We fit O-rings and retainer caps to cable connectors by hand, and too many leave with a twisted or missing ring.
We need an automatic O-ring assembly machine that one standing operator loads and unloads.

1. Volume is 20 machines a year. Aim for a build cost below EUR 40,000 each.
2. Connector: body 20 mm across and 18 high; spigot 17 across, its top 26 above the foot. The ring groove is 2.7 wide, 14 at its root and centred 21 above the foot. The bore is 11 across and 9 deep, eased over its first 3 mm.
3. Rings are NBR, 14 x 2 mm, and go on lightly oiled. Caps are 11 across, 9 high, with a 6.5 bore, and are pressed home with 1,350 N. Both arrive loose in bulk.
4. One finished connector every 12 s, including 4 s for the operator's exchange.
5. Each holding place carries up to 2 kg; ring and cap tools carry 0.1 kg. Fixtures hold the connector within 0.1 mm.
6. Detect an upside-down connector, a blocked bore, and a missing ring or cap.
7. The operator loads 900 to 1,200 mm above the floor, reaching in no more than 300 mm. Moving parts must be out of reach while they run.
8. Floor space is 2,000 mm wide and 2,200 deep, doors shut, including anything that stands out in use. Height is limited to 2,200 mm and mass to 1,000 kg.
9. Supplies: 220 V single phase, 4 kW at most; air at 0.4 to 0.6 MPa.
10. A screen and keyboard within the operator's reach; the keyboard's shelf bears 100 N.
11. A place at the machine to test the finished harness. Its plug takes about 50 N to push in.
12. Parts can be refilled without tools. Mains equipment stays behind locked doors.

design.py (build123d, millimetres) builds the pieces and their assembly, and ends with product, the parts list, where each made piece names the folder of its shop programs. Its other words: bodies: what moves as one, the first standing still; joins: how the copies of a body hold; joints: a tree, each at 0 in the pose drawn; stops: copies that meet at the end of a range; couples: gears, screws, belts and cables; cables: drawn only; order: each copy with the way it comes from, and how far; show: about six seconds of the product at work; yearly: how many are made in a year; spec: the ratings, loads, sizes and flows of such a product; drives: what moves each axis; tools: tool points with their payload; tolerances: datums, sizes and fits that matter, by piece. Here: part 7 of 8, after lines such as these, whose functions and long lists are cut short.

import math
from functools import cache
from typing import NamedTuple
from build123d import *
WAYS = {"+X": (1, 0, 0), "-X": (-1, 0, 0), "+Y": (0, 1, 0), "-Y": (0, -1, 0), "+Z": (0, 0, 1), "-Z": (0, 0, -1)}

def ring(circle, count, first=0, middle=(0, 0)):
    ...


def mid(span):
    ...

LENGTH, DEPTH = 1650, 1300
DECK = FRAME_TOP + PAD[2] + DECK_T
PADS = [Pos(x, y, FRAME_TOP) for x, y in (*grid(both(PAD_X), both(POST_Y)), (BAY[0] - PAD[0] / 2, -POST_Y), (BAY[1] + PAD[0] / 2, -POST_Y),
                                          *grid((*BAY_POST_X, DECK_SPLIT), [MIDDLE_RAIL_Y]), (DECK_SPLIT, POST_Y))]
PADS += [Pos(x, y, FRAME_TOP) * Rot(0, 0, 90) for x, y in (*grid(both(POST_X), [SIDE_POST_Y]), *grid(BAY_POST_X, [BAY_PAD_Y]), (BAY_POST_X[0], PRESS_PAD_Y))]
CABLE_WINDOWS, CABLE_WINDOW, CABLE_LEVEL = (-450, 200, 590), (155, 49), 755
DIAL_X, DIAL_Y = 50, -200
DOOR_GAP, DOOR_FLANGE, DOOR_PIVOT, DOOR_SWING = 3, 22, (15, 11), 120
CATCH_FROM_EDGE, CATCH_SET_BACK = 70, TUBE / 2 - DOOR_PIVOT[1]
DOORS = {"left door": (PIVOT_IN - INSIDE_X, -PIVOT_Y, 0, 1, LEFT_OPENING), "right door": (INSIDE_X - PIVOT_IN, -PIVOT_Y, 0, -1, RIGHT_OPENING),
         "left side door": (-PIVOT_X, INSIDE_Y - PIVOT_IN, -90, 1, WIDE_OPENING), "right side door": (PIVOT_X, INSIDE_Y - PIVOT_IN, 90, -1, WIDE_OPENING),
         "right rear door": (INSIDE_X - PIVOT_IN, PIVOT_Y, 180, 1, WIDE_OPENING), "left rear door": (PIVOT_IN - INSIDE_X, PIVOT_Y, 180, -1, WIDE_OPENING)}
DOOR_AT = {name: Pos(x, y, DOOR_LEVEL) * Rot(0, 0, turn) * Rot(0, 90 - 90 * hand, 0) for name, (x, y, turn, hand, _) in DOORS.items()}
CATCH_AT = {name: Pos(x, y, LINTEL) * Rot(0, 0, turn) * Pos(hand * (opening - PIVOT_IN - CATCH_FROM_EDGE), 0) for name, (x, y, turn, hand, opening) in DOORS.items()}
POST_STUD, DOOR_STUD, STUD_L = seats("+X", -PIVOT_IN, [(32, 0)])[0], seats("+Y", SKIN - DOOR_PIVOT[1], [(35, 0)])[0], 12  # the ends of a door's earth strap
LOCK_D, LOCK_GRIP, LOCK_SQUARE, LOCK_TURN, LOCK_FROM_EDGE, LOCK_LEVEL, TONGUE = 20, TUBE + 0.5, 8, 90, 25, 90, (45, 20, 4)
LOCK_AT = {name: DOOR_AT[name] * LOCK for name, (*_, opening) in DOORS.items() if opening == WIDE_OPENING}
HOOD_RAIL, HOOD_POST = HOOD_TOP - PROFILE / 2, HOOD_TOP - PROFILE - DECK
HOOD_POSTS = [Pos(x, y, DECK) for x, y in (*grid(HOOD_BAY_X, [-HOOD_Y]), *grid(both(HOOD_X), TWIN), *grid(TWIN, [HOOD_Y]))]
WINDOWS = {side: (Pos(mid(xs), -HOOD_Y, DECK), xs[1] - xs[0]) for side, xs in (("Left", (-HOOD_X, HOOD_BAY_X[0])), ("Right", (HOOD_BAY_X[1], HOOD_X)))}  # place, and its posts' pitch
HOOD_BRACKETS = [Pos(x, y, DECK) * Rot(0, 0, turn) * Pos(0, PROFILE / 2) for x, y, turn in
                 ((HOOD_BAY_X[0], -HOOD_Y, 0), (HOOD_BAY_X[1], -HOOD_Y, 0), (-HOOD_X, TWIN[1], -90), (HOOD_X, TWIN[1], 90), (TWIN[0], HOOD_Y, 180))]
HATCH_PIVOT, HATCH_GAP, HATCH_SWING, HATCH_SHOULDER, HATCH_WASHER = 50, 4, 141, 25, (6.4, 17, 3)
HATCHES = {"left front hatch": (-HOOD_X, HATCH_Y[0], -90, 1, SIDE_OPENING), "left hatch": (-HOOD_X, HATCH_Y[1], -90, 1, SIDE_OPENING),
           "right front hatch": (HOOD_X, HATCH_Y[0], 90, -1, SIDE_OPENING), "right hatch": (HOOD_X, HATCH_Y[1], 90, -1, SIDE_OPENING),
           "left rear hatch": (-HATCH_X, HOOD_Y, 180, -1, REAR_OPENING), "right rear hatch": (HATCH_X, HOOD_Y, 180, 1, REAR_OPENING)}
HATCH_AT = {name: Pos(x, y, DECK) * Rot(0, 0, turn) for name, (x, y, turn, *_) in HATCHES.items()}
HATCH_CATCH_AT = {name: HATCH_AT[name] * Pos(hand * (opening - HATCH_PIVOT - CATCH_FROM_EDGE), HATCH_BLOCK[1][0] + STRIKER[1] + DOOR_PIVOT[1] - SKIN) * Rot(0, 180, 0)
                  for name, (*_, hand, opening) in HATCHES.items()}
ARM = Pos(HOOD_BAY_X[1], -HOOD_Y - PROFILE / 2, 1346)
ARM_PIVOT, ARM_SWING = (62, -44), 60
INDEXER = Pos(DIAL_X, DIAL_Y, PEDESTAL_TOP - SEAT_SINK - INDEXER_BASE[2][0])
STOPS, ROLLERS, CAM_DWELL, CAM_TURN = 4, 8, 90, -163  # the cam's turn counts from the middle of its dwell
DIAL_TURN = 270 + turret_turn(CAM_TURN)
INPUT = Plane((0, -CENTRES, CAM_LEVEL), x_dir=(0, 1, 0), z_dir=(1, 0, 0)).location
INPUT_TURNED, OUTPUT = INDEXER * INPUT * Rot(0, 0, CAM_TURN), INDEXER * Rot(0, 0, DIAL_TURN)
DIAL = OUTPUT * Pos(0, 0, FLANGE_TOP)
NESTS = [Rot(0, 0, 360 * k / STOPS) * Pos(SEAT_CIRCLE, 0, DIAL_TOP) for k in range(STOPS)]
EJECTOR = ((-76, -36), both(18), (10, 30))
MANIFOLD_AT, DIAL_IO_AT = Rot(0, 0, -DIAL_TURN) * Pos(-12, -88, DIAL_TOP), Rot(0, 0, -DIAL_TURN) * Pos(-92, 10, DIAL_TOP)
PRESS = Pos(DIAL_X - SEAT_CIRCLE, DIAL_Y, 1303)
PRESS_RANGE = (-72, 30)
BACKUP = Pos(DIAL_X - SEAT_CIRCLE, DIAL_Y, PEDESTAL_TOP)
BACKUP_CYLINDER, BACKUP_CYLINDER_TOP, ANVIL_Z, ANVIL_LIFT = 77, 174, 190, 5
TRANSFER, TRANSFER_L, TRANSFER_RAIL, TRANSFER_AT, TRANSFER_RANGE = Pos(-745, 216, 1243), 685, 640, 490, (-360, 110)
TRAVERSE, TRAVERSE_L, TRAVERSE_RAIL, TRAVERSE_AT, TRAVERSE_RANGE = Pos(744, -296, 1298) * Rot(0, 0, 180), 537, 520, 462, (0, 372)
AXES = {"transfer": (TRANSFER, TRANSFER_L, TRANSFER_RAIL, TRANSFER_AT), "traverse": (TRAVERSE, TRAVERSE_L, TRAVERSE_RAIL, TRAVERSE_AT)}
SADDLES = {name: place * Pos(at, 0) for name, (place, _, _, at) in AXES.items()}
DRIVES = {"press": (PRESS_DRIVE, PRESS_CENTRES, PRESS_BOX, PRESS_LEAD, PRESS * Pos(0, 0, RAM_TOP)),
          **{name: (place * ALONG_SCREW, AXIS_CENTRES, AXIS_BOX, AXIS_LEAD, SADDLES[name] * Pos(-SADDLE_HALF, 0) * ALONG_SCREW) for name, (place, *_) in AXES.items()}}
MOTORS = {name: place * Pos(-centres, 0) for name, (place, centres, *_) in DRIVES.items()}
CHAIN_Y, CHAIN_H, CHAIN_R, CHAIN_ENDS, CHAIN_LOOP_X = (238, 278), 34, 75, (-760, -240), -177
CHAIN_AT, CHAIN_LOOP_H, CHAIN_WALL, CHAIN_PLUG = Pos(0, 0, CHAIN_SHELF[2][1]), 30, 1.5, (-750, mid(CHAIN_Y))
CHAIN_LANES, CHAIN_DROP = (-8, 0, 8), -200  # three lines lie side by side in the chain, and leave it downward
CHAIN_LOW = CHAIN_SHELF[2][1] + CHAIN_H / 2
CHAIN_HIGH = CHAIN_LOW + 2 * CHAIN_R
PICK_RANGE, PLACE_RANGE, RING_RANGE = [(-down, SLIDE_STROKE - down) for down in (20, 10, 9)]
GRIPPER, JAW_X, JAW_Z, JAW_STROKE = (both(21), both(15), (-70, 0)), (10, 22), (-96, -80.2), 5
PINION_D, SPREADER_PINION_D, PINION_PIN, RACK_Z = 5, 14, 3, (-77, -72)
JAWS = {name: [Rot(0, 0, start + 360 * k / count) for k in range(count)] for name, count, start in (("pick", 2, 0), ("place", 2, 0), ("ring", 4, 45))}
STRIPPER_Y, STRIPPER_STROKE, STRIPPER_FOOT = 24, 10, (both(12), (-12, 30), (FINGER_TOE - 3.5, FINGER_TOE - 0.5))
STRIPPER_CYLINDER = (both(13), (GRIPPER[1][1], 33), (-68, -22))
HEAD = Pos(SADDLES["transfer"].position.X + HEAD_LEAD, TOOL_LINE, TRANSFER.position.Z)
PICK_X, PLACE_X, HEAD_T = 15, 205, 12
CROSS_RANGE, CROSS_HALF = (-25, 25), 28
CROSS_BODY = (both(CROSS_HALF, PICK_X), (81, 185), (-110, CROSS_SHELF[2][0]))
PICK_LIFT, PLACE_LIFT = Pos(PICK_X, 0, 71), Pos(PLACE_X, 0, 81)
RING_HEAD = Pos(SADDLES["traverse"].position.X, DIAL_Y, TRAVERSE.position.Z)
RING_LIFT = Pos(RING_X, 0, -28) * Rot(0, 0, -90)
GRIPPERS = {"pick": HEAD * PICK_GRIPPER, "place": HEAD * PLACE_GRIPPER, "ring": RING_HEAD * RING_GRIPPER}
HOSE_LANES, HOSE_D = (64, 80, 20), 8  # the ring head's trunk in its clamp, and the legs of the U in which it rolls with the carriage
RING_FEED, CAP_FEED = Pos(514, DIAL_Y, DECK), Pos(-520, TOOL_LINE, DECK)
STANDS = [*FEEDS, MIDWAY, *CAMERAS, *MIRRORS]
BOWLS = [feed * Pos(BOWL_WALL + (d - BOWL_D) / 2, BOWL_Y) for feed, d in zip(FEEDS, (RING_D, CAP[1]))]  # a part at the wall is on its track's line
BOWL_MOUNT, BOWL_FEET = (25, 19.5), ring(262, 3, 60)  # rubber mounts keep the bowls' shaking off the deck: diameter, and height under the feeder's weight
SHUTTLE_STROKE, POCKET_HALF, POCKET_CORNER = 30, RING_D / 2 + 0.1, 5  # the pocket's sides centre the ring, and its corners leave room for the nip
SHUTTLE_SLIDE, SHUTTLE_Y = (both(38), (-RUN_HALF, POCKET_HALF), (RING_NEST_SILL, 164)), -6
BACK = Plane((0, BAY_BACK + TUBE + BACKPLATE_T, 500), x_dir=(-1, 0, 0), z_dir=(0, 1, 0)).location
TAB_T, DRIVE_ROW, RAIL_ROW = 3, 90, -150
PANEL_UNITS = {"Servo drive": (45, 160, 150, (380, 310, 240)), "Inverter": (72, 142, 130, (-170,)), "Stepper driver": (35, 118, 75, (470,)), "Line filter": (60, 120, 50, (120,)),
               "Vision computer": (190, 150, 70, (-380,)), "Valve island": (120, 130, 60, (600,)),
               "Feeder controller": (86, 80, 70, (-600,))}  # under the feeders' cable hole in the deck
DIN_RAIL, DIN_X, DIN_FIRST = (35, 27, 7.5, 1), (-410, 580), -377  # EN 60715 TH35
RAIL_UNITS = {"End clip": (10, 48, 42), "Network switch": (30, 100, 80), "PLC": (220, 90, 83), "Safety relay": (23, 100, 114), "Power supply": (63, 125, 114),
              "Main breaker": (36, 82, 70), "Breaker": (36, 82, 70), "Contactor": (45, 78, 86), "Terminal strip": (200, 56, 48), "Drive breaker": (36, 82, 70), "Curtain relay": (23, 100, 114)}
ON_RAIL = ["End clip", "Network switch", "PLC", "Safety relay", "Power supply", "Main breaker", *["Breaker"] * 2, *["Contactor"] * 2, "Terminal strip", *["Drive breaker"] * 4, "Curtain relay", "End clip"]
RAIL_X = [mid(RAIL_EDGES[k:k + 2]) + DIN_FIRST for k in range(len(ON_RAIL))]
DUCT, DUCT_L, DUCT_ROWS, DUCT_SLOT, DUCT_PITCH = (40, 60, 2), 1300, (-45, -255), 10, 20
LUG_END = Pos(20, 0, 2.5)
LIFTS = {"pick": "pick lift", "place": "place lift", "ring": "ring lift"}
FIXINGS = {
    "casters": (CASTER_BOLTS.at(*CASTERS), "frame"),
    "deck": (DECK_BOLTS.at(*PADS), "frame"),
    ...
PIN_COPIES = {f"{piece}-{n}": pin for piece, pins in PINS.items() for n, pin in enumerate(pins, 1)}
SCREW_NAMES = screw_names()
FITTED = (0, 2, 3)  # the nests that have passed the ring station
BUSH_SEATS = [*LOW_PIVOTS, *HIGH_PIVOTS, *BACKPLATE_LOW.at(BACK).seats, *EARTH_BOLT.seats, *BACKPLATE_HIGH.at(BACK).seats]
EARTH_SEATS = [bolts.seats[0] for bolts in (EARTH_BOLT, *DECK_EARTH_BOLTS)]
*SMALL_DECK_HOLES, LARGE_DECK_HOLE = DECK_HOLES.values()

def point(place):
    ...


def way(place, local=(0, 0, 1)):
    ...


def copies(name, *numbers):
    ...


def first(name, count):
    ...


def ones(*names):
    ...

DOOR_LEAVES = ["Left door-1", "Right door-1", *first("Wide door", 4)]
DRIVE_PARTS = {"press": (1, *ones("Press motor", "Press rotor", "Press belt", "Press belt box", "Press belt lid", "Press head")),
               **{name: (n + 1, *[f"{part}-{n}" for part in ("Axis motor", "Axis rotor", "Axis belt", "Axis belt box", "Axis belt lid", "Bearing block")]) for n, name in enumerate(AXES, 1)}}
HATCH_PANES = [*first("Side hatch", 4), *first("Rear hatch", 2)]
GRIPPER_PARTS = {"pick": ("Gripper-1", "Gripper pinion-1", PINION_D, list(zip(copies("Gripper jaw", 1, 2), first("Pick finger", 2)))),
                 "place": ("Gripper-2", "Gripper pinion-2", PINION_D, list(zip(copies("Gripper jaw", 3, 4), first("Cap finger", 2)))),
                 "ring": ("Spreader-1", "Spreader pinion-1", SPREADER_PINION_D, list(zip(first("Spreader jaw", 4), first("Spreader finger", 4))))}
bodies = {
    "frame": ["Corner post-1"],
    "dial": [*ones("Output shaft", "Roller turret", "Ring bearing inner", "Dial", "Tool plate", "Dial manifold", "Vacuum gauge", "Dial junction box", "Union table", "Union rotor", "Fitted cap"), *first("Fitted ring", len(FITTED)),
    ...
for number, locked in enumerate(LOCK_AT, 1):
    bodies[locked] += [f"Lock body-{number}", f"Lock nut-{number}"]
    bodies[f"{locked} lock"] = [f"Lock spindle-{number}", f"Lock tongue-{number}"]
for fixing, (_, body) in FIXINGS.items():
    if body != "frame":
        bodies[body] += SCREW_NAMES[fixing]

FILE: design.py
bodies["dial"] += [copy for copy, (*_, body) in PIN_COPIES.items() if body == "dial"]

# The frame is MAG welded; its skins are stitch welded.
WELDS = {
    **{f"Corner post-{n}": [f"Corner plate-{n}"] for n in range(1, 5)},
    "Long sill-1": copies("Corner post", 1, 2), "Long sill-2": copies("Corner post", 3, 4), "Side sill-1": copies("Corner post", 1, 4), "Side sill-2": copies("Corner post", 2, 3),
    "Middle rail-1": first("Side sill", 2), "Middle rail-2": first("Side lintel", 2),
    **{f"Cross rail-{n}": ["Long sill-1", "Middle rail-1"] for n in range(1, 5)},
    **{f"Cross rail-{n + 4}": [f"Bay post-{n}", "Middle rail-2", f"Short post-{n}"] for n in (1, 2)},
    **{f"Bay post-{n}": ["Long sill-1"] for n in (1, 2)},
    **{f"Short post-{n}": [f"Cross rail-{n}"] for n in (1, 2)},
    **{f"Short post-{n + 2}": [f"Side sill-{n}", f"Side lintel-{n}"] for n in (1, 2)},
    "Left lintel-1": ones("Corner post", "Bay post"), "Right lintel-1": ["Corner post-2", "Bay post-2"], "Rear lintel-1": copies("Corner post", 3, 4),
    "Side lintel-1": copies("Corner post", 1, 4), "Side lintel-2": copies("Corner post", 2, 3),
    **{f"Pedestal leg-{n}": [f"Cross rail-{3 + (n > 2)}", "Pedestal plate-1"] for n in range(1, 5)},
    "Long crossbar-1": copies("Pedestal leg", 1, 3), "Long crossbar-2": copies("Pedestal leg", 2, 4), "Short crossbar-1": copies("Pedestal leg", 1, 2), "Short crossbar-2": copies("Pedestal leg", 3, 4),
    **{f"Deck pad-{n}": [under] for n, under in enumerate([*ones("Left lintel", "Rear lintel", "Right lintel", "Rear lintel", "Left lintel", "Right lintel"), *["Middle rail-2"] * 3, "Rear lintel-1", *first("Side lintel", 2),
                                                           *copies("Cross rail", 5, 6, 5)], 1)},
    "Pedestal tie-1": ones("Pedestal plate", "Short post"),
    "Box lug-1": ["Right lintel-1"], "Box lug-2": ["Right lintel-1"], "Air bracket-1": ["Corner post-2"],
    "Floor-1": ["Middle rail-1", *first("Cross rail", 4)], "Rear floor-1": ["Middle rail-1", "Long sill-2"], "Partition-1": ["Floor-1", "Middle rail-2"],
    **{f"Bay liner-{n}": [f"Bay post-{n}", f"Short post-{n}"] for n in (1, 2)},
    "Left panel-1": ["Corner post-1", "Short post-3"], "Right panel-1": ["Corner post-2", "Short post-4"], "Rear panel-1": ["Long sill-2", "Rear lintel-1"],
}
# The rail of each weld bush, and the post of each door
BUSH_RAILS = [*copies("Long sill", 1, 1), *first("Side sill", 2), *copies("Long sill", 2, 2), *ones("Left lintel", "Right lintel"), *first("Side lintel", 2), *copies("Rear lintel", 1, 1),
              *copies("Middle rail", 1, 1, 1, 1, 2, 2, 2)]
DOOR_POSTS = copies("Corner post", 1, 2, 4, 3, 3, 4)
joins = [[a, b, "weld"] for a, others in WELDS.items() for b in others]
joins += [[f"Weld bush-{n}", rail, "weld"] for n, rail in enumerate(BUSH_RAILS, 1)]
joins += [[f"Earth stud-{n}", holder, "weld"] for n, holder in enumerate(DOOR_POSTS + DOOR_LEAVES, 1)]
joins += [[f"Striker-{n}", leaf, "glue"] for n, leaf in enumerate(HATCH_PANES, 1)]
joins += [[f"{ring_name}-{n}", seat, "press"] for ring_name, n, seat in (
    *[(part, n, f"Input cover-{n}") for part in ("Bearing cup", "Input seal") for n in (1, 2)], *[("Bearing cone", n, "Input shaft-1") for n in (1, 2)], ("Output seal", 1, "Indexer housing-1"),
    *[("Corner pin", n, f"{side} deck-1") for n, side in enumerate(("Left", "Left", "Right", "Right"), 1)], ("Fitted cap", 1, "Connector-1"),
    ("Ram bush", 1, "Press nose-1"), *[("Rod bush", n, "Press plate-1") for n in range(1, 5)], ("Oil wick", 1, "Nest lid-1"))]
joins += [[copy, holder, "press"] for copy, (_, _, holder, _) in PIN_COPIES.items()]
joins += [["Keyboard-1", "Keyboard tray-1", "rests"], ["Mouse-1", "Keyboard tray-1", "rests"], ["Harness cushion-1", "Harness bar-1", "glue"]]
joins += [[f"Connector-{n}", f"Nest insert-{n}", "rests"] for n in range(1, STOPS + 1)]
joins += [[copy, "DIN rail-1", "clamp"] for copy in first("End clip", 2)]


def joint(name, kind, on, place, axis=(0, 0, 1), limits=None, moves=None, **more):
    return {"name": name, "type": kind, "on": on, "moves": moves or name, "at": point(place), "axis": way(place, axis), **({"range": list(limits)} if limits else {}), **more}


joints = [
    joint("dial", "hinge", "frame", DIAL),
    joint("cam", "hinge", "frame", INDEXER * INPUT),
    joint("press", "slide", "frame", PRESS, limits=PRESS_RANGE, moves="ram"),
    joint("anvil", "slide", "frame", BACKUP * Pos(0, 0, BACKUP_CYLINDER_TOP), limits=(0, ANVIL_LIFT)),
    joint("transfer", "slide", "frame", SADDLES["transfer"], (1, 0, 0), TRANSFER_RANGE),
    joint("cross", "slide", "transfer", HEAD * Pos(PICK_X, mid(CROSS_BODY[1]), CROSS_BODY[2][0]), (0, 1, 0), CROSS_RANGE),
    joint("pick lift", "slide", "cross", HEAD * PICK_LIFT, limits=PICK_RANGE),
    joint("place lift", "slide", "cross", HEAD * PLACE_LIFT, limits=PLACE_RANGE),
    joint("traverse", "slide", "frame", SADDLES["traverse"], (-1, 0, 0), TRAVERSE_RANGE, after={"ring lift": RING_RANGE[1]}),
    joint("ring lift", "slide", "traverse", RING_HEAD * RING_LIFT, limits=RING_RANGE),
    joint("stripper", "slide", "ring lift", GRIPPERS["ring"] * Pos(0, STRIPPER_Y, STRIPPER_CYLINDER[2][0]), limits=(-STRIPPER_STROKE, 0)),
    joint("shuttle", "slide", "frame", RING_FEED * Pos(0, SHUTTLE_Y, SHUTTLE_SLIDE[2][1]), (1, 0, 0), (-SHUTTLE_STROKE, 0)),
    *[joint(f"{name} jaw {side}", "slide", LIFTS[name], place * jaw * Pos(mid(JAW_X), 0, JAW_Z[1]), (1, 0, 0), (0, JAW_STROKE)) for name, place in GRIPPERS.items() for side, jaw in enumerate(JAWS[name], 1)],
    *[joint(f"{name} pinion", "hinge", LIFTS[name], place * Pos(0, 0, RACK_Z[1])) for name, place in GRIPPERS.items()],
    *[joint(f"{name} screw", "hinge", "frame", place) for name, (place, *_) in DRIVES.items()],
    *[joint(f"{name} rotor", "hinge", "frame", place) for name, place in MOTORS.items()],
    # Doors and hatches swing freely, and a magnet holds each one shut
    *[joint(name, "hinge", "frame", place, (0, 0, -1), (0, DOOR_SWING), holds_by="hand", **({"after": {f"{name} lock": LOCK_TURN}} if name in LOCK_AT else {})) for name, place in DOOR_AT.items()],
    *[joint(f"{name} lock", "hinge", name, place * Pos(0, 0, -LOCK_GRIP / 2), limits=(0, LOCK_TURN), holds_by=[f"Lock body-{n}", f"Lock spindle-{n}"]) for n, (name, place) in enumerate(LOCK_AT.items(), 1)],
    *[joint(name, "hinge", "frame", HATCH_AT[name] * Pos(0, 0, HOOD_POST / 2), (0, 0, -hand), (0, HATCH_SWING), holds_by="hand") for name, (*_, hand, _) in HATCHES.items()],
    joint("console", "hinge", "frame", ARM * Pos(*ARM_PIVOT, 16), limits=(-ARM_SWING, 0), holds_by=["Arm mount-1", "Swing arm-1"]),
]

# The dial follows the cam by turret_turn: it moves through 270 degrees of each cam turn, and stands locked through 90. A couple has one ratio, so this is the mean,
# which puts the cam in its dwell at every stop
couples = [{"follows": "cam", "drive": "dial", "ratio": STOPS, "between": ["Globoidal cam-1", "Roller turret-1"], "unit": True}]
for drive_name, (number, _, _, belt, *_) in DRIVE_PARTS.items():
    couples += [{"follows": f"{drive_name} screw", "drive": drive_name, "ratio": (360 if drive_name == "transfer" else -360) / DRIVES[drive_name][3],
                 "between": [f"{drive_name.title()} screw-1", f"{drive_name.title()} nut-1"], "unit": True},
                {"follows": f"{drive_name} rotor", "drive": f"{drive_name} screw", "between": [f"Motor pulley-{number}", f"Screw pulley-{number}"], "belt": belt}]
for gripper, (_, pinion, pinion_d, ((lead_jaw, _), *other_jaws)) in GRIPPER_PARTS.items():
    per_mm = -360 / (math.pi * pinion_d)
    couples += [{"follows": f"{gripper} pinion", "drive": f"{gripper} jaw 1", "ratio": per_mm, "between": [pinion, lead_jaw], "unit": True},
                *[{"follows": f"{gripper} jaw {side}", "drive": f"{gripper} pinion", "ratio": 1 / per_mm, "between": [jaw, pinion], "unit": True} for side, (jaw, _) in enumerate(other_jaws, 2)]]

# Ratings: servo 1.27 N m (3.8 peak) at 3000 rpm through the screw at 85%; gearmotor 55 N m at 60 rpm through the cam at 75%; air at 0.5 MPa.
# The dial's figures hold at the couple's mean ratio of 4:1; at mid-index the cam's ratio falls to 1.7:1, and the dial gets 70 N m (105 peak)
# The press's drive limits its torque to 150%, which is 2030 N; the anvil holds 3490 N at 0.4 MPa, and the load cell bears the servo's full peak.
drives = [
    {"joint": "dial", "by": ["Gearmotor-1", "Gearmotor hub-1"], "rated": 160, "peak": 240, "speed": 90, "brake": True},
    {"joint": "press", "by": ["Press motor-1", "Press rotor-1"], "rated": 1350, "peak": 4050, "speed": 250, "brake": True},
    {"joint": "transfer", "by": ["Axis motor-1", "Axis rotor-1"], "rated": 680, "peak": 2000, "speed": 500},
    {"joint": "traverse", "by": ["Axis motor-2", "Axis rotor-2"], "rated": 680, "peak": 2000, "speed": 500},
    {"joint": "cross", "by": ["Cross slide-1", "Cross table-1"], "rated": 100, "peak": 150, "speed": 250},
    {"joint": "pick lift", "by": ["Air slide-1", "Air slide table-1"], "rated": 86, "peak": 100, "speed": 300},
    {"joint": "place lift", "by": ["Guided cylinder-1", "Guided rods-1"], "rated": 75, "peak": 100, "speed": 300},
    {"joint": "ring lift", "by": ["Air slide-2", "Air slide table-2"], "rated": 86, "peak": 100, "speed": 300},
    {"joint": "stripper", "by": ["Stripper cylinder-1", "Stripper rod-1"], "rated": 42, "peak": 56, "speed": 70},
    {"joint": "anvil", "by": ["Anvil cylinder-1", "Anvil piston-1"], "rated": 4350, "peak": 5200, "speed": 50},
    {"joint": "shuttle", "by": ["Shuttle slide-1", "Shuttle table-1"], "rated": 18, "peak": 25, "speed": 150},
    *[{"joint": f"{name} jaw 1", "by": [body, jaws[0][0]], "rated": force, "peak": round(1.2 * force), "speed": 50} for (name, (body, *_, jaws)), force in zip(GRIPPER_PARTS.items(), (40, 40, 98))],
]


# ---------------------------------------------------------------- Order of assembly


def put(names, side="+Z", travel=100, **more):
    return {"put": [names] if isinstance(names, str) else names, "from": list(WAYS[side]) if isinstance(side, str) else side, "travel": travel, **more}


def each(names, side="+Z", travel=100):
    return [put(name, side, travel) for name in names]


def steer(names, *moves):
    """Put in round corners; each move is a side and a distance, from the place outward."""
    return {"put": [names] if isinstance(names, str) else names, "path": [[travel * v for v in (WAYS[side] if isinstance(side, str) else side)] for side, travel in moves]}


def tighten(*fixings, travel=None):
    return [put(SCREW_NAMES[key], way(FIXINGS[key][0].seats[0]), travel or FIXINGS[key][0].length + 12) for key in fixings]


def pinned(name, side="+Z"):
    return put([copy for copy, pin in PIN_COPIES.items() if pin[0] == name], side, 35)


def group(name, steps, side="+Z", travel=100):
    """Built on the bench, then put in as one."""
    return [{"group": name, "steps": steps}, put(f"@{name}", side, travel)]


def back(direction):
    return [-v for v in direction]


def bearing(ring_names, n):
    return [f"{name}-{n}" for name in ring_names]


def drilled(rail):
    """A rail's weld bushes, from the face that they lie flush with."""
    return [put(f"Weld bush-{n}", way(seat), 20) for n, (seat, owner) in enumerate(zip(BUSH_SEATS, BUSH_RAILS), 1) if owner == rail]


def rails(names, travel=100):
    return [step for name in names for step in group(name, [put(name), *drilled(name)], travel=travel)]


def frame_steps():
    return [
        put("Corner plate-1"), *each(copies("Corner plate", 2, 3, 4)), put(first("Corner post", 4)), *rails(first("Long sill", 2) + first("Side sill", 2) + ["Middle rail-1"], 720),
        put(first("Cross rail", 4)), put("Rear floor-1"), put(first("Bay post", 2)), put(first("Short post", 4)), put(first("Pedestal leg", 4)), put("Floor-1", travel=720),
        *each(first("Long crossbar", 2) + first("Short crossbar", 2), travel=320), put("Pedestal plate-1"), put("Pedestal tie-1"), put(first("Bay liner", 2), travel=660), put("Partition-1", travel=660),
        put("Air bracket-1", "+Y"), put(ones("Left panel", "Right panel"), travel=660), put("Rear panel-1"), *rails([*first("Side lintel", 2), *ones("Left lintel", "Right lintel", "Rear lintel"), "Middle rail-2"]),
        put(copies("Cross rail", 5, 6)), put(first("Deck pad", len(PADS))), put(first("Box lug", 2), "-Y"),
        *[steer(f"Earth stud-{n}", (way(place * POST_STUD), 30), (way(place, (0, -1, 0)), 100)) for n, place in enumerate(DOOR_AT.values(), 1)],
        *[step for n in range(1, 5) for step in group(f"foot {n}", [put(f"Levelling foot-{n}"), put(f"Foot nut-{n}")], "-Z", 80)],
        *[put(bearing(("Caster plate", "Caster fork", "Caster wheel"), n), "-Z") for n in range(1, 5)], *tighten("casters"),
    ]


def control_steps():
    on_rail = [(x, f"{name}-{ON_RAIL[:k + 1].count(name)}") for k, (name, x) in enumerate(zip(ON_RAIL, RAIL_X))]
    plate = [put("Backplate-1"), put(first("Backplate trim", len(CABLE_WINDOWS)), "+Y", 20), put("DIN rail-1", "+Y"), *tighten("DIN rail"), *[put(copy, "-X", DIN_X[1] - x + 120) for x, copy in on_rail], put(first("Wire duct", 2), "+Y"), *tighten("ducts")]
    for name, (*_, xs) in PANEL_UNITS.items():
        plate += [put(first(name, len(xs)), "+Y", 170), *tighten(name)]
    return [{"group": "backplate", "steps": plate}, steer("@backplate", ("+Y", 20), ("+Z", 720)), *tighten("backplate high"), steer(SCREW_NAMES["backplate low"], ("+Y", 200), ("+Z", 720)),
            steer("Earth lug-1", ("+Y", 200), ("+Z", 720)), steer(SCREW_NAMES["earth 1"], ("+Y", 200), ("+Z", 720)), steer(first("Partition trim", len(CABLE_WINDOWS)), ("-Y", 25), ("+Z", 150)),
            steer("Liner grommet-1", ("+X", 25), ("-Y", 120)), steer("Liner grommet-2", ("-X", 25), ("-Y", 120)), put("Lintel grommet-1", "-Y", 25), steer("Lintel grommet-2", ("+Y", 25), ("+Z", 80)),
            put("Mains gland-1", "+Y"), steer("Gland nut-1", ("-Y", 80), ("+Z", 480)), steer("Isolator-1", ("-Y", 90), ("+Z", 400)), *tighten("isolator"),
            steer("Fan-1", ("-Y", 70), ("+Z", 280)), *tighten("fan"), put("Air inlet-1", "+X"), steer("Gland nut-2", ("-X", 100), ("+Z", 200)),
            steer("Air unit-1", ("-X", 60), ("+Z", 420)), steer(SCREW_NAMES["air unit"], ("-X", 120), ("+Z", 420))]


def indexer_steps():
    output = [put("Output shaft-1"), pinned("turret", "-Z"), pinned("dial"), put(ones("Ring bearing inner", "Ring bearing outer"), "-Z", 130), *tighten("inner ring")]
    steps = [put("Indexer housing-1"), put(ones("Drain plug", "Sight glass", "Filler plug"), "+Y", 30), put("Output seal-1", travel=40), put(ones("Globoidal cam", "Roller turret"), "-Z", 160),
             *group("output", output, travel=130), *tighten("outer ring", "turret"), *group("input", [put("Input shaft-1"), put("Cam key-1", way(INPUT_TURNED, (1, 0, 0)), 20)], "+X", 260)]
    for n, side in ((1, "+X"), (2, "-X")):
        other = back(WAYS[side])
        cover = [put(f"Input cover-{n}"), put(f"Bearing cup-{n}", other, 30), put(f"Input seal-{n}", side, 20), put(f"Cover shim-{n}", other, 30),
                 put(f"Cover ring-{n}", other, 30, in_place="opened")]  # stretched over the spigot
        steps += [put(f"Cam lock nut-{n}", side, 140), put(f"Bearing cone-{n}", side, 120), *group(f"cover {n}", cover, side, 120), *tighten(f"cover {n}")]
    steps += [put("Timing cam-1", "-X", 60), put("Timing screw-1", way(INPUT_TURNED, (1, 0, 0)), 15), put("Motor key-1", way(INPUT_TURNED, (1, 0, 0)), 15),
              put(ones("Gearmotor", "Fan cowl", "Gearmotor hub"), "+X", 90), *tighten("gearmotor"), put("Sump ring-1", "-Z", 20),
              *group("indexer base", [put("Indexer base-1"), pinned("housing")], "-Z", 30), *tighten("housing")]
    return [pinned("indexer"), *group("indexer", steps, travel=200), *tighten("indexer")]


def backup_steps():
    steps = [put("Backup base-1"), put("Backup riser-1"), put(ones("Anvil cylinder", "Anvil piston")), *tighten("riser"), put("Anvil shim-1"), put("Anvil-1"), *tighten("anvil"),
             put("Backup plate-1", "-Y"), *tighten("backup plate"), put("Amplifier-1", "-Y"), *tighten("amplifier"),
             put("Dwell bracket-1"), *tighten("dwell bracket"), put("Proximity switch-2", "+X", 60), put("Switch nut-3", "+X", 40), put("Switch nut-4", "-X", 40)]
    rod = [put("Sensor rod-1"), put("Sensor arm-1"), *tighten("sensor arm"), put("Proximity switch-1", travel=60), put("Switch nut-1", travel=40), put("Switch nut-2", "-Z", 40)]
    return [*group("backup", steps, travel=150), *tighten("backup"), *group("sensor rod", rod), put("Rod screw-1", "-Y", 30)]


def dial_steps():
    steps = [put("Dial-1"), *tighten("dial"), pinned("tool plate"), put("Tool plate-1"), *tighten("tool plate"), *[pinned(f"nest {n}") for n in range(1, STOPS + 1)]]
    for n, nest in enumerate(NESTS, 1):
        steps += group(f"nest {n}", [put(f"Nest base-{n}"), pinned(f"insert {n}"), put(f"Nest insert-{n}"), *tighten(f"insert {n}"), put(f"Ejector-{n}", way(DIAL * nest, (-1, 0, 0)), 50), *tighten(f"ejector {n}"),
                                     put(f"Nest post-{n}"), *tighten(f"post {n}")])
    union = [put("Union table-1"), put(ones("Union rotor", "Union body")), *tighten("union")]
    work = [put(first("Connector", STOPS), travel=40), put(first("Fitted ring", len(FITTED)), travel=20, in_place="opened"), put("Fitted cap-1", travel=20)]  # the rings are stretched on
    return [*steps, *tighten("nests"), *work, put(ones("Dial manifold", "Vacuum gauge")), put("Dial junction box-1"), *tighten("dial boxes"),
            put(first("Table leg", 4)), *group("union", union), *tighten("union table")]


def belt_drive_steps(name):
    """From the thrust bearing's seat outward: bearing, nut, belt box, motor, pulleys, belt and lid."""
    n, motor, rotor, belt, box, lid, _ = DRIVE_PARTS[name]
    out = way(DRIVES[name][0])
    pulleys = [put(f"Screw pulley-{n}"), put(f"Motor pulley-{n}", out, 40), put(belt, out, 40, in_place="wound")]  # the endless belt is laid round them
    return [put(bearing(("Thrust inner", "Thrust outer"), n), out, 60), put(f"Bearing nut-{n}", out, 40), put(f"Thrust shim-{n}", out, 40), put(box, out, 50),
            *tighten("press head" if name == "press" else f"{name} belt box"),
            put(copies("Nut bar", 2 * n - 1, 2 * n), out, 40), put([motor, rotor], back(out), 35), *tighten(f"{name} motor", travel=170),
            steer([f"Rotor key-{n}", f"Spindle key-{n}"], (way(DRIVES[name][0], (1, 0, 0)), 6), (out, 40)), *group(f"{name} pulleys", pulleys, out, 40), put(copies("End washer", n, n + 3), out, 20),
            *tighten(f"{name} motor pulley", f"{name} screw pulley"), put(lid, out, 20), *tighten(f"{name} lid")]


def press_steps():
    ram = [put("Ram-1"), put(ones("Press screw", "Press nut"), travel=130), *tighten("press nut")]
    tool = [put("Guide plate-1"), put(first("Guide rod", 4)), *tighten("guide rods"), put("Ram coupling-1")]
    steps = [put("Press plate-1"), put(first("Rod bush", 4), travel=25), put("Press neck-1", "-Z"), *tighten("neck"),
             *group("nose", [put("Press nose-1"), put("Ram bush-1", travel=35)]), *group("ram", ram), put("Press tube-1", travel=280), *tighten("nose"),
             *group("press tool", tool, "-Z", 120), *tighten("ram"), put("Load cell-1", "-Z"), *tighten("load cell"), put("Punch-1", "-Z"), *tighten("punch"),
             put("Press head-1", travel=80), put("Head plaque-1", "-Y"), *tighten("plaque"), *belt_drive_steps("press"),
             *group("press column", [put("Press column-1"), put("Press foot-1", "-Z"), *tighten("column foot")], "-Z"), *tighten("column top")]
    return [pinned("press"), *group("press", steps, travel=300), *tighten("press")]


def axis_steps(name, on_beam=()):
    n, place, title = DRIVE_PARTS[name][0] - 1, AXES[name][0], name.title()
    front, motor_end, tail_end = way(place, (0, -1, 0)), way(place, (-1, 0, 0)), way(place, (1, 0, 0))
    saddle = [put(f"Saddle-{n}"), put([f"{title} screw-1", f"{title} nut-1"], motor_end, 220), *tighten(f"{name} nut"),
              put(bearing(("Tail inner", "Tail outer"), n), tail_end, 20), put(f"Circlip-{n}", tail_end, 20, in_place="opened")]
    head_stops, tail_stop = (ones("Stop rod", "Short buffer"), "Long buffer-1") if name == "transfer" else (["Short buffer-2"], "Short buffer-3")
    head = [put(f"Bearing block-{n}"), *each(head_stops, tail_end, 20)]
    tail = [put(f"Tail block-{n}"), put(tail_stop, motor_end, 20)]
    return [put(f"{title} beam-1"), pinned(f"{name} rail", front), *on_beam, put(first(f"{title} rail", 2), front), *tighten(f"{name} rails"), put(copies("Guide block", 2 * n - 1, 2 * n), tail_end, 170),
            *group(f"{name} saddle", saddle, front), *tighten(f"{name} saddle"), *group(f"{name} tail", tail, tail_end, 40),
            *group(f"{name} bearing", head, motor_end, 200), pinned(f"{name} blocks", back(front)), *tighten(f"{name} tail block", f"{name} bearing block"), *belt_drive_steps(name),
            put(f"{title} cover-1", front, 30), *tighten(f"{name} cover head", f"{name} cover tail")]


def gripper_steps(name):
    (body, pinion, _, jaws), place = GRIPPER_PARTS[name], GRIPPERS[name]
    steps = [put([body, *[jaw for jaw, _ in jaws], pinion]), put(f"Gripper plate-{list(GRIPPERS).index(name) + 1}"), *tighten(f"{name} gripper")]
    for side, (turn, (_, finger_copy)) in enumerate(zip(JAWS[name], jaws), 1):
        steps += [put(finger_copy, way(place * turn, (1, 0, 0)), 40), *tighten(f"{name} finger {side}")]
    return [put(first(f"{name.title()} hanger", 2), "-Z", 30), *group(f"{name} gripper", steps, "-Z", 40), *tighten(f"{name} hanger")]


def transfer_steps():
    carrier = [put("Carrier plate-1"), put("Cross shelf-1", "-Z"), *tighten("cross shelf"), put(ones("Cross slide", "Cross table"), "-Z"), *tighten("cross slide"), put("Chain bracket-1", "+Y"), *tighten("chain bracket")]
    sensors = [put("Sensor plate-1"), put(first("Part sensor", 2), "-Z", 40), *tighten("part sensors")]
    head = [put("Head plate-1"), put(ones("Air slide", "Air slide table"), "-Y"), *tighten("pick slide"), put(ones("Guided cylinder", "Guided rods"), "-Y"), *tighten("guided cylinder"),
            put("Bore camera-1", "-Y"), *tighten("bore camera"), put("Head valve-1", "-Y"), *tighten("head valve"), *group("part sensors", sensors, "-Z", 40)]
    switches = [put("Switch rail-1"), *tighten("switch rail 1"), put(first("Limit switch", 2)), *tighten("switches"), put("Switch rail-2", "-Z"), *tighten("switch rail 2")]
    steps = [*axis_steps("transfer", switches), put("Switch flag-1"), *tighten("flag")]
    for n, post in enumerate(ones("Transfer post", "Cranked post"), 1):
        steps += group(f"transfer post {n}", [put(post), put(f"Transfer foot-{n}", "-Z"), *tighten(f"transfer foot {n}")], "+Y")
    steps += [*tighten("transfer posts"), put("Chain shelf-1"), *tighten("chain shelf"), *group("carrier", carrier, "-Y", 170), *tighten("transfer ears"),
              put(ones("Chain run", "Chain loop"), "+Y"), *tighten("chain's fixed end", "chain's moving end"), *group("transfer head", head, "-Y"), *tighten("head plate"), *gripper_steps("pick"), *gripper_steps("place")]
    return [pinned("transfer"), *group("transfer", steps, travel=300), put(SCREW_NAMES["transfer"][1::2], travel=500),
            steer(SCREW_NAMES["transfer"][0], ("+Z", 60), ("-Y", 60), ("-X", 300)), steer(SCREW_NAMES["transfer"][2], ("+Z", 60), ("+X", 180), ("+Z", 500))]


def traverse_steps():
    block_steps = [put("Ring head block-1"), put(["Air slide-2", "Air slide table-2"], "-X"), *tighten("ring slide"), put("Ring head plate-1", "-Y"), *tighten("ring block")]
    steps = axis_steps("traverse")
    for n in (1, 2):
        steps += group(f"pillar {n}", [put(f"Pillar-{n}"), put(f"Gusset-{n}", "-Y"), *tighten(f"gusset {n}"), put(f"Pillar foot-{n}", "-Z"), *tighten(f"pillar foot {n}", f"gusset foot {n}")], "-Y")
    stripper = [put(ones("Stripper cylinder", "Stripper rod"), "+Y"), *tighten("stripper cylinder"), put("Stripper-1", "-Z", 40), *tighten("stripper")]
    steps += [*tighten("pillars"), *group("hose tray", [put("Hose tray-1"), put("Tray grommet-1", travel=20), put("Hose clamp-1"), *tighten("hose clamp")]), *tighten("hose tray"),
              *group("ring head", block_steps, "+Y"), *tighten("traverse ears"), put("Head valve-2", "+Y"), *tighten("ring valve"), *gripper_steps("ring"), *stripper]
    return [pinned("traverse"), *group("traverse", steps, travel=300), *tighten("traverse"), put("Torque arm-1", "-Y", 300), *tighten("torque arm"), put("Torque fork-1", "-Y", 30), *tighten("fork", "union lug")]


def feeder_steps():
    oiler = [put("Oiler stand-1"), put("Oiler foot-1", "-Z"), *tighten("oiler foot"), put(ones("Oil valve", "Oil cup"), "+Y"), *tighten("oil valve", "oil cup")]
    head = [put("Test head-1"), put(first("Test socket", 2), "-Z"), *tighten("test sockets")]
    test = [put("Test base-1"), put(["Test column-1", *first("Test upright", 2)]), *tighten("test column", "test uprights"), *group("test head", head), *tighten("test head")]
    lid = [put("Nest lid-1"), put("Oil wick-1", "-Z", 10), put("Feed sensor-3", travel=20), put("Sensor nut-3", travel=20)]
    escapement = [put(ones("Shuttle slide", "Shuttle table")), *tighten("shuttle slide"), put("Ring shuttle-1"), *tighten("shuttle"), *group("nest lid", lid), *tighten("nest lid")]
    tracks = [step for n, track in enumerate(ones("Ring track", "Cap track"), 1) for step in group(f"track {n}", [put(track), *each([f"Feed sensor-{n}", f"Sensor nut-{n}"], "-Z", 20)])]
    return [put(first("Stand", len(STANDS))), *tighten("stands"), put(ones("Ring nest", "Cap nest", "Midway nest")), *tighten("feed nests", "ring nest"), *escapement,
            put(first("Camera", 2) + first("Mirror", 2)), *tighten("cameras"), put(first("Inline vibrator", 2)), *tighten("vibrators"), *tracks, *tighten("tracks"), put(first("Track cover", 2)), *tighten("track cover"),
            put(first("Bowl mount", len(BOWLS) * len(BOWL_FEET))), put(ones("Bowl drive", "Bowl"), travel=200), put(["Bowl drive-2", "Cap bowl-1"], travel=200), *tighten("bowls"),
            put("Hopper-1"), *tighten("hopper"), *group("oiler", oiler), *tighten("oiler"),
            *group("test stand", test), *tighten("test stand"), put("Harness bar-1", "+Y", 30), *tighten("harness bar"), put("Harness cushion-1"), put("Tester-1"), *tighten("tester")]


def hood_steps():
    brackets = len(HOOD_BRACKETS)
    roof = [put("Hood cross rail-1"), put("Hood side rail-1", "-X"), put("Hood side rail-2", "+X"), *tighten("left rail", "right rail"), *each(first("Hatch nut", 4), "+Y", 720),
            *[step for n, side in ((1, "-Y"), (2, "+Y")) for step in group(f"roof panel {n}", [put(f"Roof panel-{n}"), put(f"Roof strip-{n}", travel=20, in_place="wound")], side, 620)],
            put("Hood front rail-1", "-Y"), put("Hood rear rail-1", "+Y"), *tighten("front rail", "rear rail"),
            put("Hatch nut-5", "-X", 120), put("Hatch nut-6", "+X", 120)]
    catches = [put(copies("Door catch", *range(len(DOORS) + 1, len(DOORS) + len(HATCHES) + 1))), *tighten(*[f"{name} catch" for name in HATCHES])]
    console = [put("Console bracket-1"), put("Keyboard tray-1", travel=30), *tighten("tray"), put(ones("Monitor", "Screen"), "-Y"), *tighten("monitor")]
    return [*catches, put(first("Hood bracket", brackets)), *tighten("brackets to deck"), *each(first("Hood post", len(HOOD_POSTS))), put(first("Slot nut", brackets), travel=HOOD_POST),
            *each(copies("Slot nut", brackets + 1, brackets + 2), travel=HOOD_POST), *tighten(*[f"bracket {n}" for n in range(1, brackets + 1)]), put(first("Corner pin", 4), travel=30), put(first("Hood corner post", 4)),
            put(first("Hatch stop", len(HATCHES)), travel=HOOD_POST + 20),
            *[step for side in WINDOWS for step in group(f"{side} window", each(ones(f"{side} window", f"{side} window strip"), travel=HOOD_POST + 20), travel=HOOD_POST + 20)],
            put("Window grommet-1", "+Y", 20), *group("roof", roof), *tighten("hood corners", "hood posts"),
            put("Arm plate-1", "-Y"), *tighten("arm plate"), put(ones("Arm mount", "Swing arm"), "-Y"), *tighten("arm mount"), *group("console", console, "-Y", 150), *tighten("console"),
            put(ones("Keyboard", "Mouse"), travel=40)]


def deck_steps():
    steps = []
    for n, (side, sign) in enumerate((("Left", -1), ("Right", 1)), 2):
        grommets = [f"Deck grommet-{k}" for k, (x, *_) in enumerate(SMALL_DECK_HOLES, 1) if sign * x > 0] + ["Feeder grommet-1"] * (sign > 0)
        steps += [pinned(f"{side} deck"), *group(f"{side} deck", [put(f"{side} deck-1"), put(grommets, travel=40), put(f"Earth lug-{n}", "-Z", 20), *tighten(f"earth {n}")])]
    return [*steps, *tighten("deck")]


def hatch_steps():
    """The pivots come in through the bay, under the roof."""
    steps = []
    for n, (name, place) in enumerate(HATCH_AT.items(), 1):
        out, ends = way(place, (0, -1, 0)), (n, n + len(HATCHES))
        leaf = [put(HATCH_PANES[n - 1]), put([*copies("Pivot block", 2 * n - 1, 2 * n), f"Striker-{n}"], back(out), 30), *tighten(name)]
        steps += [*group(name, leaf, out), put(copies("Hatch washer", *ends), out, 40)]
        for k, (side, rise) in zip(ends, (("+Z", HOOD_POST - 120), ("-Z", 90))):
            inward = -math.copysign(1, place.position.X)
            steps += [steer(f"Hatch pivot-{k}", (side, rise), ([inward, -0.1, 0], abs(place.position.X)), ("-Y", place.position.Y + DEPTH / 2))]
    return steps


def door_steps():
    steps = []
    for n, (name, place) in enumerate(DOOR_AT.items(), 1):
        out = way(place, (0, -1, 0))
        leaf = [put(DOOR_LEAVES[n - 1]), put(f"Earth stud-{n + len(DOORS)}", back(out), 30), put(f"Flush pull-{n}", out, 30), put(copies("Pull screw", 2 * n - 1, 2 * n), out, 15)]
        lock = list(LOCK_AT).index(name) + 1 if name in LOCK_AT else None
        if lock:
            leaf += [put(bearing(("Lock body", "Lock spindle"), lock), out, 80), put(f"Lock nut-{lock}", back(out), 80)]
        steps += [put(f"Door catch-{n}", out), steer(SCREW_NAMES[f"{name} catch"], ("-Z", 40), (out, 100)), *group(name, leaf, out), put(copies("Door washer", n, n + len(DOORS)), out, 40),
                  steer(f"Door pivot-{n}", ("+Z", 25), (back(out), 90), ("+Z", 680)), steer(f"Door pivot-{n + len(DOORS)}", ("-Z", 25), (back(out), 90), ("+Z", 150))]
        if lock:
            steps += [steer(copy, (back(out), 20), ("+Z", 500)) for copy in (f"Lock tongue-{lock}", *SCREW_NAMES[f"{name} lock"])]
    return steps


def front_steps():
    box = [put("Button box-1"), put("Stop collar-1", "-Y"), put([*first("Push button", 3), *ones("Selector", "Stop button")], "-Y", 60), put(first("Button nut", 5), "+Y", 60)]
    steps = [*group("button box", box, "-Y"), *tighten("button box")]
    for n, bar in enumerate(ones("Curtain bar", "Curtain receiver"), 1):
        steps += group(f"curtain {n}", [put(f"Curtain bracket-{n}"), put([bar, f"Curtain window-{n}"], "-Y"), *tighten(f"curtain bar {n}")], "-Y") + tighten(f"curtain {n}", travel=120)
    return steps


order = [*frame_steps(), *control_steps(), *door_steps(), *backup_steps(), *indexer_steps(), *deck_steps(), *dial_steps(), *feeder_steps(),
         *press_steps(), *transfer_steps(), *traverse_steps(), *hood_steps(), *hatch_steps(), *front_steps()]

# ---------------------------------------------------------------- Cables and hoses

POWER, SIGNAL, AIR, EARTH = "#8f9092 plastic", "#b4b5b7 plastic", "#cfd8dc plastic", "#7aa82a plastic"
PANEL_Y, PANEL_Z = BACK.position.Y, BACK.position.Z
PANEL_FRONT = 515  # clear of the deepest unit


def cable(d, finish, *route, bend=3):
    """Straight runs, joined by bends of so many diameters. A body's name in the route holds for the points after it."""
    body, corners = "frame", []
    for item in route:
        if isinstance(item, str):
            body = item
        else:
            corners.append((body, Vector(item)))
    runs = [(b - a).normalized() for (_, a), (_, b) in zip(corners, corners[1:])]
    through = [(*corners[0], runs[0])]
    for (body, corner), before, after in zip(corners[1:], runs, runs[1:]):
        reach = bend * d * math.tan(math.radians(before.get_angle(after) / 2))
        through += [(body, corner - before * reach, before), (body, corner + after * reach, after)] if reach > 0.1 else [(body, corner, after)]
    through.append((*corners[-1], runs[-1]))
    return {"d": d, "finish": finish, "through": [[body, [round(v, 2) for v in at], [round(v, 4) for v in heading]] for body, at, heading in through]}


def terminal(unit, x, y, toward):
    """A point on the top or the underside of a unit on the backplate, whichever faces that height."""
    row, height = (DRIVE_ROW, PANEL_UNITS[unit][1]) if unit in PANEL_UNITS else (RAIL_ROW, RAIL_UNITS[unit][1])
    return (x, y, PANEL_Z + row + math.copysign(height / 2, toward - PANEL_Z - row))


def panel_wire(duct, lane, d, source, from_x, load, to_x):
    """From one unit to another through the slots of a duct."""
    y, z = PANEL_Y + 16 + 5 * (lane % 4), PANEL_Z + DUCT_ROWS[duct] + 4 * (lane // 4 % 3 - 1)
    return cable(d, SIGNAL, terminal(source, from_x, y, z), (from_x, y, z), (to_x, y, z), terminal(load, to_x, y, z))


def from_top(unit, x, y, level, window):
    """Up from a unit of the upper row and along to its window."""
    return [terminal(unit, x, y, level), (x, y, level), *[(window, y, level)] * (window != x)]


def from_front(unit, x, z, level, window, lane=0):
    """Out of a unit on the rail, up in front of the drives and along to its window."""
    y = PANEL_FRONT + 7 * lane
    return [(x, PANEL_Y + RAIL_UNITS[unit][2], z), (x, y, z), (x, y, level), *[(window, y, level)] * (window != x)]


def twin(d, finish, *route):
    """A servo's power lead, and its encoder lead alongside: each point comes with the offset of the second."""
    return [cable(d, finish, *[at for at, _ in route]), cable(6, SIGNAL, *[Vector(at) + Vector(offset) for at, offset in route])]


# duct, diameter, source and its terminal's x, load and its terminal's x
PANEL_WIRES = [
    (1, 4, "Power supply", 80, "PLC", 160), (1, 4, "Power supply", 60, "Safety relay", 100), (1, 4, "Power supply", 40, "Network switch", 360), (1, 4, "Power supply", 40, "Terminal strip", -300),
    (0, 4, "Power supply", 80, "Vision computer", 320), (0, 4, "Power supply", 60, "Contactor", -80), (1, 4, "Contactor", -80, "Contactor", -140), (0, 4, "Contactor", -140, "Stepper driver", -460),
    (1, 4, "Safety relay", 100, "Contactor", -120), (1, 4, "Safety relay", 100, "Contactor", -160), (0, 4, "Safety relay", 100, "PLC", 140), (1, 4, "Safety relay", 100, "Curtain relay", -520),
    *[(0, 4, "Curtain relay", -520, unit, x) for unit, x in (("Servo drive", -240), ("Servo drive", -300), ("Servo drive", -380), ("Inverter", 160), ("Stepper driver", -480), ("Valve island", -560), ("PLC", 280))],
    (0, 4, "PLC", 220, "Inverter", 180), (0, 4, "PLC", 200, "Servo drive", -220), (0, 4, "Servo drive", -260, "Servo drive", -320), (0, 4, "Servo drive", -320, "Servo drive", -400),
    (0, 4, "PLC", 240, "Stepper driver", -480), (0, 4, "PLC", 260, "Valve island", -580), (0, 4, "PLC", 300, "Network switch", 340), (0, 4, "Network switch", 360, "Vision computer", 420),
    (0, 5, "PLC", 320, "Feeder controller", 580),  # the feeders' run signals
]
# The 220 V leads run in front of the ducts, apart from the signals. A sheath of 10 holds 3 x 2.5 mm2 (20 A), one of 8 holds 3 x 1.5 mm2 (10 A).
# diameter, distance from the backplate, source and its terminal's x and z, load and its terminal's x and z
MAINS_LEADS = [
    (10, 112, "Main breaker", 5, 368, "Line filter", -105, 560), (10, 125, "Line filter", -135, 560, "Contactor", -95, 366), (10, 125, "Contactor", -88, 334, "Contactor", -146, 366),
    (10, 125, "Contactor", -150, 334, "Terminal strip", -215, 336), (10, 105, "Main breaker", 24, 334, "Breaker", -30, 366), (10, 142, "Terminal strip", -180, 364, "Breaker", -60, 366),
    *[(10, 141 - 12 * k, "Terminal strip", -228 - 13 * k, 336, "Drive breaker", -493 + 36 * k, 336) for k in range(4)],
    *[(8, 188, "Drive breaker", -421 - 36 * k, 366, "Servo drive", -240 - 70 * k, 540) for k in range(3)], (8, 176, "Drive breaker", -385, 366, "Inverter", 170, 540),
    (8, 142, "Breaker", -20, 334, "Power supply", 60, 334), (8, 155, "Breaker", -60, 334, "Feeder controller", 600, 569),
]


def mains_lead(d, out, source, from_x, from_z, load, to_x, to_z):
    start, end = [PANEL_Y + (PANEL_UNITS[unit][2] + 10 if unit in PANEL_UNITS else RAIL_UNITS[unit][2]) for unit in (source, load)]
    return cable(d, POWER, (from_x, start, from_z), (from_x, PANEL_Y + out, from_z), (to_x, PANEL_Y + out, to_z), (to_x, end, to_z))


EJECTOR_PORTS = [DIAL * nest * Pos(EJECTOR[0][0] + 8, EJECTOR[1][1], 20) for nest in NESTS]


def ejector_line(nest):
    """Hose and switch lead in one sleeve, from the manifold round the dial to a nest."""
    start = DIAL * MANIFOLD_AT * Pos(-18 + 12 * nest, -18, 20)
    first_turn, last_turn = 270, (DIAL_TURN + 360 * nest / STOPS + 16 - 270) % 360 + 270
    steps = max(1, round((last_turn - first_turn) / 45))
    turns = [first_turn + (last_turn - first_turn) * k / steps for k in range(1, steps + 1)]
    round_dial = [(*ring(2 * (140 + 5 * nest), 1, turn, (DIAL_X, DIAL_Y))[0], start.position.Z) for turn in turns]
    port = EJECTOR_PORTS[nest]
    return cable(4, AIR, "dial", start.position, (start * Pos(0, -30 - 5 * nest)).position, *round_dial, (port * Pos(0, 24)).position, port.position)


def through_chain(lane, start, level):
    """From the backplate up through the deck, along the energy chain and round its loop, then down to that level on the carriage."""
    (window, _, low), x, y = start[-1], CHAIN_PLUG[0] - 2, CHAIN_PLUG[1] + CHAIN_LANES[lane]
    loop = [(u, y, z) for u, z in ring(2 * CHAIN_R / math.cos(math.radians(15)), 12, -75, (CHAIN_LOOP_X, CHAIN_LOW + CHAIN_R))[:6]]
    return [*start, (window, y, low), (x, y, low), (x, y, CHAIN_LOW), "transfer", *loop, (CHAIN_DROP, y, CHAIN_HIGH), (CHAIN_DROP, y, level)]


def door_switch_lead(name, *route):
    catch = CATCH_AT[name]
    return cable(3, SIGNAL, *route, (catch * Pos(0, 70, -15)).position, (catch * Pos(0, CATCH_SET_BACK + 7, -15)).position)


def hatch_switch_lead(before, *route):
    """From one hatch's switch to the next, on the deck. A hatch is given with the side of its switch; None is the safety relay, where the route then starts."""
    def ends(name, side):
        return [(HATCH_CATCH_AT[name] * Pos(5 * side, CATCH_SET_BACK + out, -15)).position for out in (7, 23)]

    *points, after = route
    return cable(3, SIGNAL, *(ends(*before) if before else []), *points, *ends(*after)[::-1])


def earth_strap(name):
    place, drop = DOOR_AT[name], -70 * DOORS[name][3]
    post, leaf = [(stud * Pos(0, 0, STUD_L)).position for stud in (POST_STUD, DOOR_STUD)]
    points = [(place * Pos(*at)).position for at in (post, (15, post.Y, 0), (15, post.Y, drop), (leaf.X, 22, drop), (leaf.X, 22, 0), leaf)]
    return cable(3, EARTH, *points[:3], name, *points[3:])


def earth_wire(lug, *route):
    end = EARTH_SEATS[lug] * LUG_END
    return cable(4, EARTH, *route, (end * Pos(30, 0)).position, end.position)


TERMINALS_Y, LEAD_Z = PANEL_Y + RAIL_UNITS["Terminal strip"][2], DECK + 15
TRUNK_Y, TRUNK_BEND_X = [TRAVERSE.position.Y - lane for lane in HOSE_LANES], 480  # the bend rolls on by half the stroke, and stays ahead of the head

# Supply rails
#   220 V, 20 A, 2.5 mm2: mains gland, isolator, main breaker, line filter, contactors 1 and 2 in series, terminal strip.
#   220 V, 10 A, 1.5 mm2, behind the contactors: a drive breaker each for the three servo drives (2.8 A, 8.4 A peak) and the inverter (5 A).
#   220 V, 6 A, behind the contactors: breaker 2, feeder controller. 220 V, 6 A, ahead of them: breaker 1, power supply.
#   Earth: mains lead, isolator's terminal, terminal strip; from there a wire to the frame and to each deck, a strap to each door, and a core in each motor's and feeder's lead.
#   24 V, 10 A: power supply; PLC, safety relay, network switch, vision computer, terminal strip (fan, monitor, tester); through the third poles of both contactors, the stepper driver (3 A).
#   Air, 0.4 to 0.6 MPa: inlet, air unit with the dump valve, valve island.
# Stop circuits
#   Stop button, six door switches and six hatch switches: the safety relay's two channels. They open both contactors, which cut the servo drives, the inverter, the stepper driver and all
#   five vibrators, open the dump valve, and drop the curtain relay. Both brakes close, and check valves hold the lifts.
#   Light curtain: the curtain relay's two channels, to safe torque off on the servo drives, inverter and stepper driver, and to the supply of the cylinders' solenoids on the valve island
#   and head valves. Mains, air and the nests' vacuum stay on while the operator loads; the cycle goes on when the curtain is clear and start is pressed.
# Loads and sensors
#   Press motor, its brake and its encoder: servo drive 1, leads of 8 and 6. Transfer motor and encoder: servo drive 2. Traverse motor and encoder: servo drive 3.
#   Gear motor and its brake: inverter, lead of 9. Cross slide's motor and absolute encoder: stepper driver, one hybrid lead of 7 through the energy chain, beside the head valve's trunk of 8
#   and the bore camera's lead of 5.
#   Pick lift, place lift, their grippers and reed switches: head valve 1. Ring lift, both stages of the spreader, stripper and reed switches: head valve 2, whose trunk of 8 rolls on the hose tray.
#   Each trunk is a supply hose of 4 and a bus lead of 4 from the valve island.
#   Anvil cylinder, ring shuttle, oil valve: valve island. Ejectors and their switches: valve island and PLC, through the rotary union, manifold and junction box.
#   Load cell: amplifier, PLC analogue input. Test sockets: tester. Limit switches, ring sensor, pressure switch, tester, push buttons and selector: PLC inputs. Cameras and monitor: vision computer.
#   Dwell and stop switches: two PLC inputs each; both must go from metal to hole at every index before the tools are released.
#   Bowls, inline vibrators, hopper, both track sensors and the bowl level sensor: feeder controller, whose five outputs the PLC starts and stops by a lead of 5.
cables = [
    cable(11, "black rubber", (0, 720, 427.5), (0, 548, 427.5), (0, 548, 527.5), (0, 582.5, 527.5)),
    cable(10, POWER, (20, 582.5, 512), (20, 480, 512), (20, 480, 360), (20, PANEL_Y + RAIL_UNITS["Main breaker"][2], 360)),
    cable(4, EARTH, (-20, 582.5, 512), (-20, 470, 512), (-330, 470, 365), (-330, TERMINALS_Y, 365)),
    earth_wire(0, (-350, TERMINALS_Y, 350), (-350, 425, 350), (-350, 425, 285), (-730, 425, 285)),
    earth_wire(1, (-300, TERMINALS_Y, 350), (-300, 575, 350), (-300, 575, 830), (-300, 480, 830)),
    earth_wire(2, (-280, TERMINALS_Y, 350), (-280, 572, 350), (200, 572, 315), (200, 572, 830), (200, 480, 830)),
    *[earth_strap(name) for name in DOORS],
    *[panel_wire(duct, lane, *rest) for lane, (duct, *rest) in enumerate(PANEL_WIRES)],
    *[mains_lead(*lead) for lead in MAINS_LEADS],
    cable(4, SIGNAL, (-200, TERMINALS_Y, 350), (-200, 560, 350), (-200, 560, 682), (-85, 560, 682), (-85, 625, 682), (-60, 625, 682)),  # fan
    cable(10, AIR, (842, -438, 720), (740, -438, 720), (740, -438, 635)),
    cable(8, AIR, (740, -383, 600), (740, -300, 600), (720, 100, 755), (652, 200, 755), (652, 400, 755), (652, 560, 705), (-600, 560, 705), (-600, 380, 705), (-600, 380, 655)),

    cable(4, SIGNAL, *from_front("Safety relay", 112, 368, 762, 632, 6), (632, 200, 762), (720, -300, 580), (720, -383, 580)),  # dump valve
    cable(4, SIGNAL, *from_front("PLC", 300, 360, 750, 630, 3), (630, 200, 750), (720, -300, 565), (720, -383, 565)),  # pressure switch

    # Motors
    *twin(8, POWER, ((-380, 440, 670), (0, 12, 0)), ((-380, 440, 748), (0, 12, 0)), ((-440, 440, 748), (-10, 12, 0)), ((-440, 100, 748), (-10, 0, 0)), ((-412, -26, 748), (0, 12, 0)), ((-412, -26, 930), (0, 12, 0)),
          ((-346, -26, 1000), (0, 12, 0)), ((-346, -26, 1335), (0, 12, 10)), ((-248, -148, 1335), (10, 8, 10)), ((-248, -148, 1493), (10, 8, 12)), ((-346, -148, 1493), (0, 8, 12)), ((-346, -188, 1493), (0, 0, 12))),
    *twin(8, POWER, ((-310, 410, 670), (0, 12, 0)), ((-310, 410, 760), (0, 12, 0)), ((-470, 410, 760), (-10, 12, 0)), ((-470, 188, 760), (-10, 12, 0)), ((-700, 188, 760), (0, 12, 0)), ((-700, 188, 1097), (0, 12, 0)),
          ((-661, 188, 1097), (0, 12, 0))),
    *twin(8, POWER, ((-240, 470, 670), (0, 12, 0)), ((-240, 470, 766), (0, 12, 0)), ((560, 470, 766), (10, 12, 0)), ((560, -280, 766), (10, 12, 0)), ((700, -280, 766), (0, 12, 0)), ((700, -280, 1152), (0, 12, 0)),
          ((660, -280, 1152), (0, 12, 0))),
    cable(9, POWER, *from_top("Inverter", 200, 420, 755, 200), (200, 62, 755), (200, 62, 936), (200, -90, 936)),

    # The transfer head
    cable(7, POWER, *through_chain(0, from_top("Stepper driver", -478, 390, 744, -478), 1440), (-238, 140, 1420), (-238, 140, 1147), (-238, 200, 1147), (-198, 200, 1147)),
    cable(8, AIR, *through_chain(1, from_top("Valve island", -640, 392, 752, -506), 1415), (-212, 205, 1405), (-212, 175, 1362), "cross", (-110, 175, 1362), (-110, 104, 1362), (-110, 104, 1230)),
    cable(5, SIGNAL, *through_chain(2, from_top("Vision computer", 330, 372, 738, -492), 1385), (-198, 215, 1372), "cross", (-128, 200, 1372), (-128, 90, 1372), (-93, 90, 1372)),
    cable(4, AIR, "cross", (-126, 104, 1230), (-126, 104, 1375), (-148, 104, 1375)),
    cable(4, AIR, "cross", (-108, 90, 1212), (-108, 90, 1325), (-30, 102, 1325), (-30, 102, 1410), (0, 102, 1410)),
    cable(4, AIR, "cross", (-124, 90, 1168), (-124, 90, 1130), (-124, 52, 1130), "pick lift", (-138, 52, 1215), (-138, 80, 1215), (-155, 80, 1215)),
    cable(4, AIR, "cross", (-110, 90, 1168), (-110, 90, 1135), (-60, 90, 1135), "place lift", (-30, 88, 1205), (-1, 88, 1205)),
    cable(3, SIGNAL, "pick lift", (-209, 67, 1290), (-209, 48, 1290), (-131, 48, 1290), (-131, 67, 1290)),
    cable(3, SIGNAL, "pick lift", (-122, 76, 1290), (-110, 76, 1290), (-110, 48, 1240), "cross", (-110, 48, 1155), (-110, 71, 1155), (-110, 71, 1190), (-110, 83, 1190), bend=3.5),  # its loop takes the lift's stroke
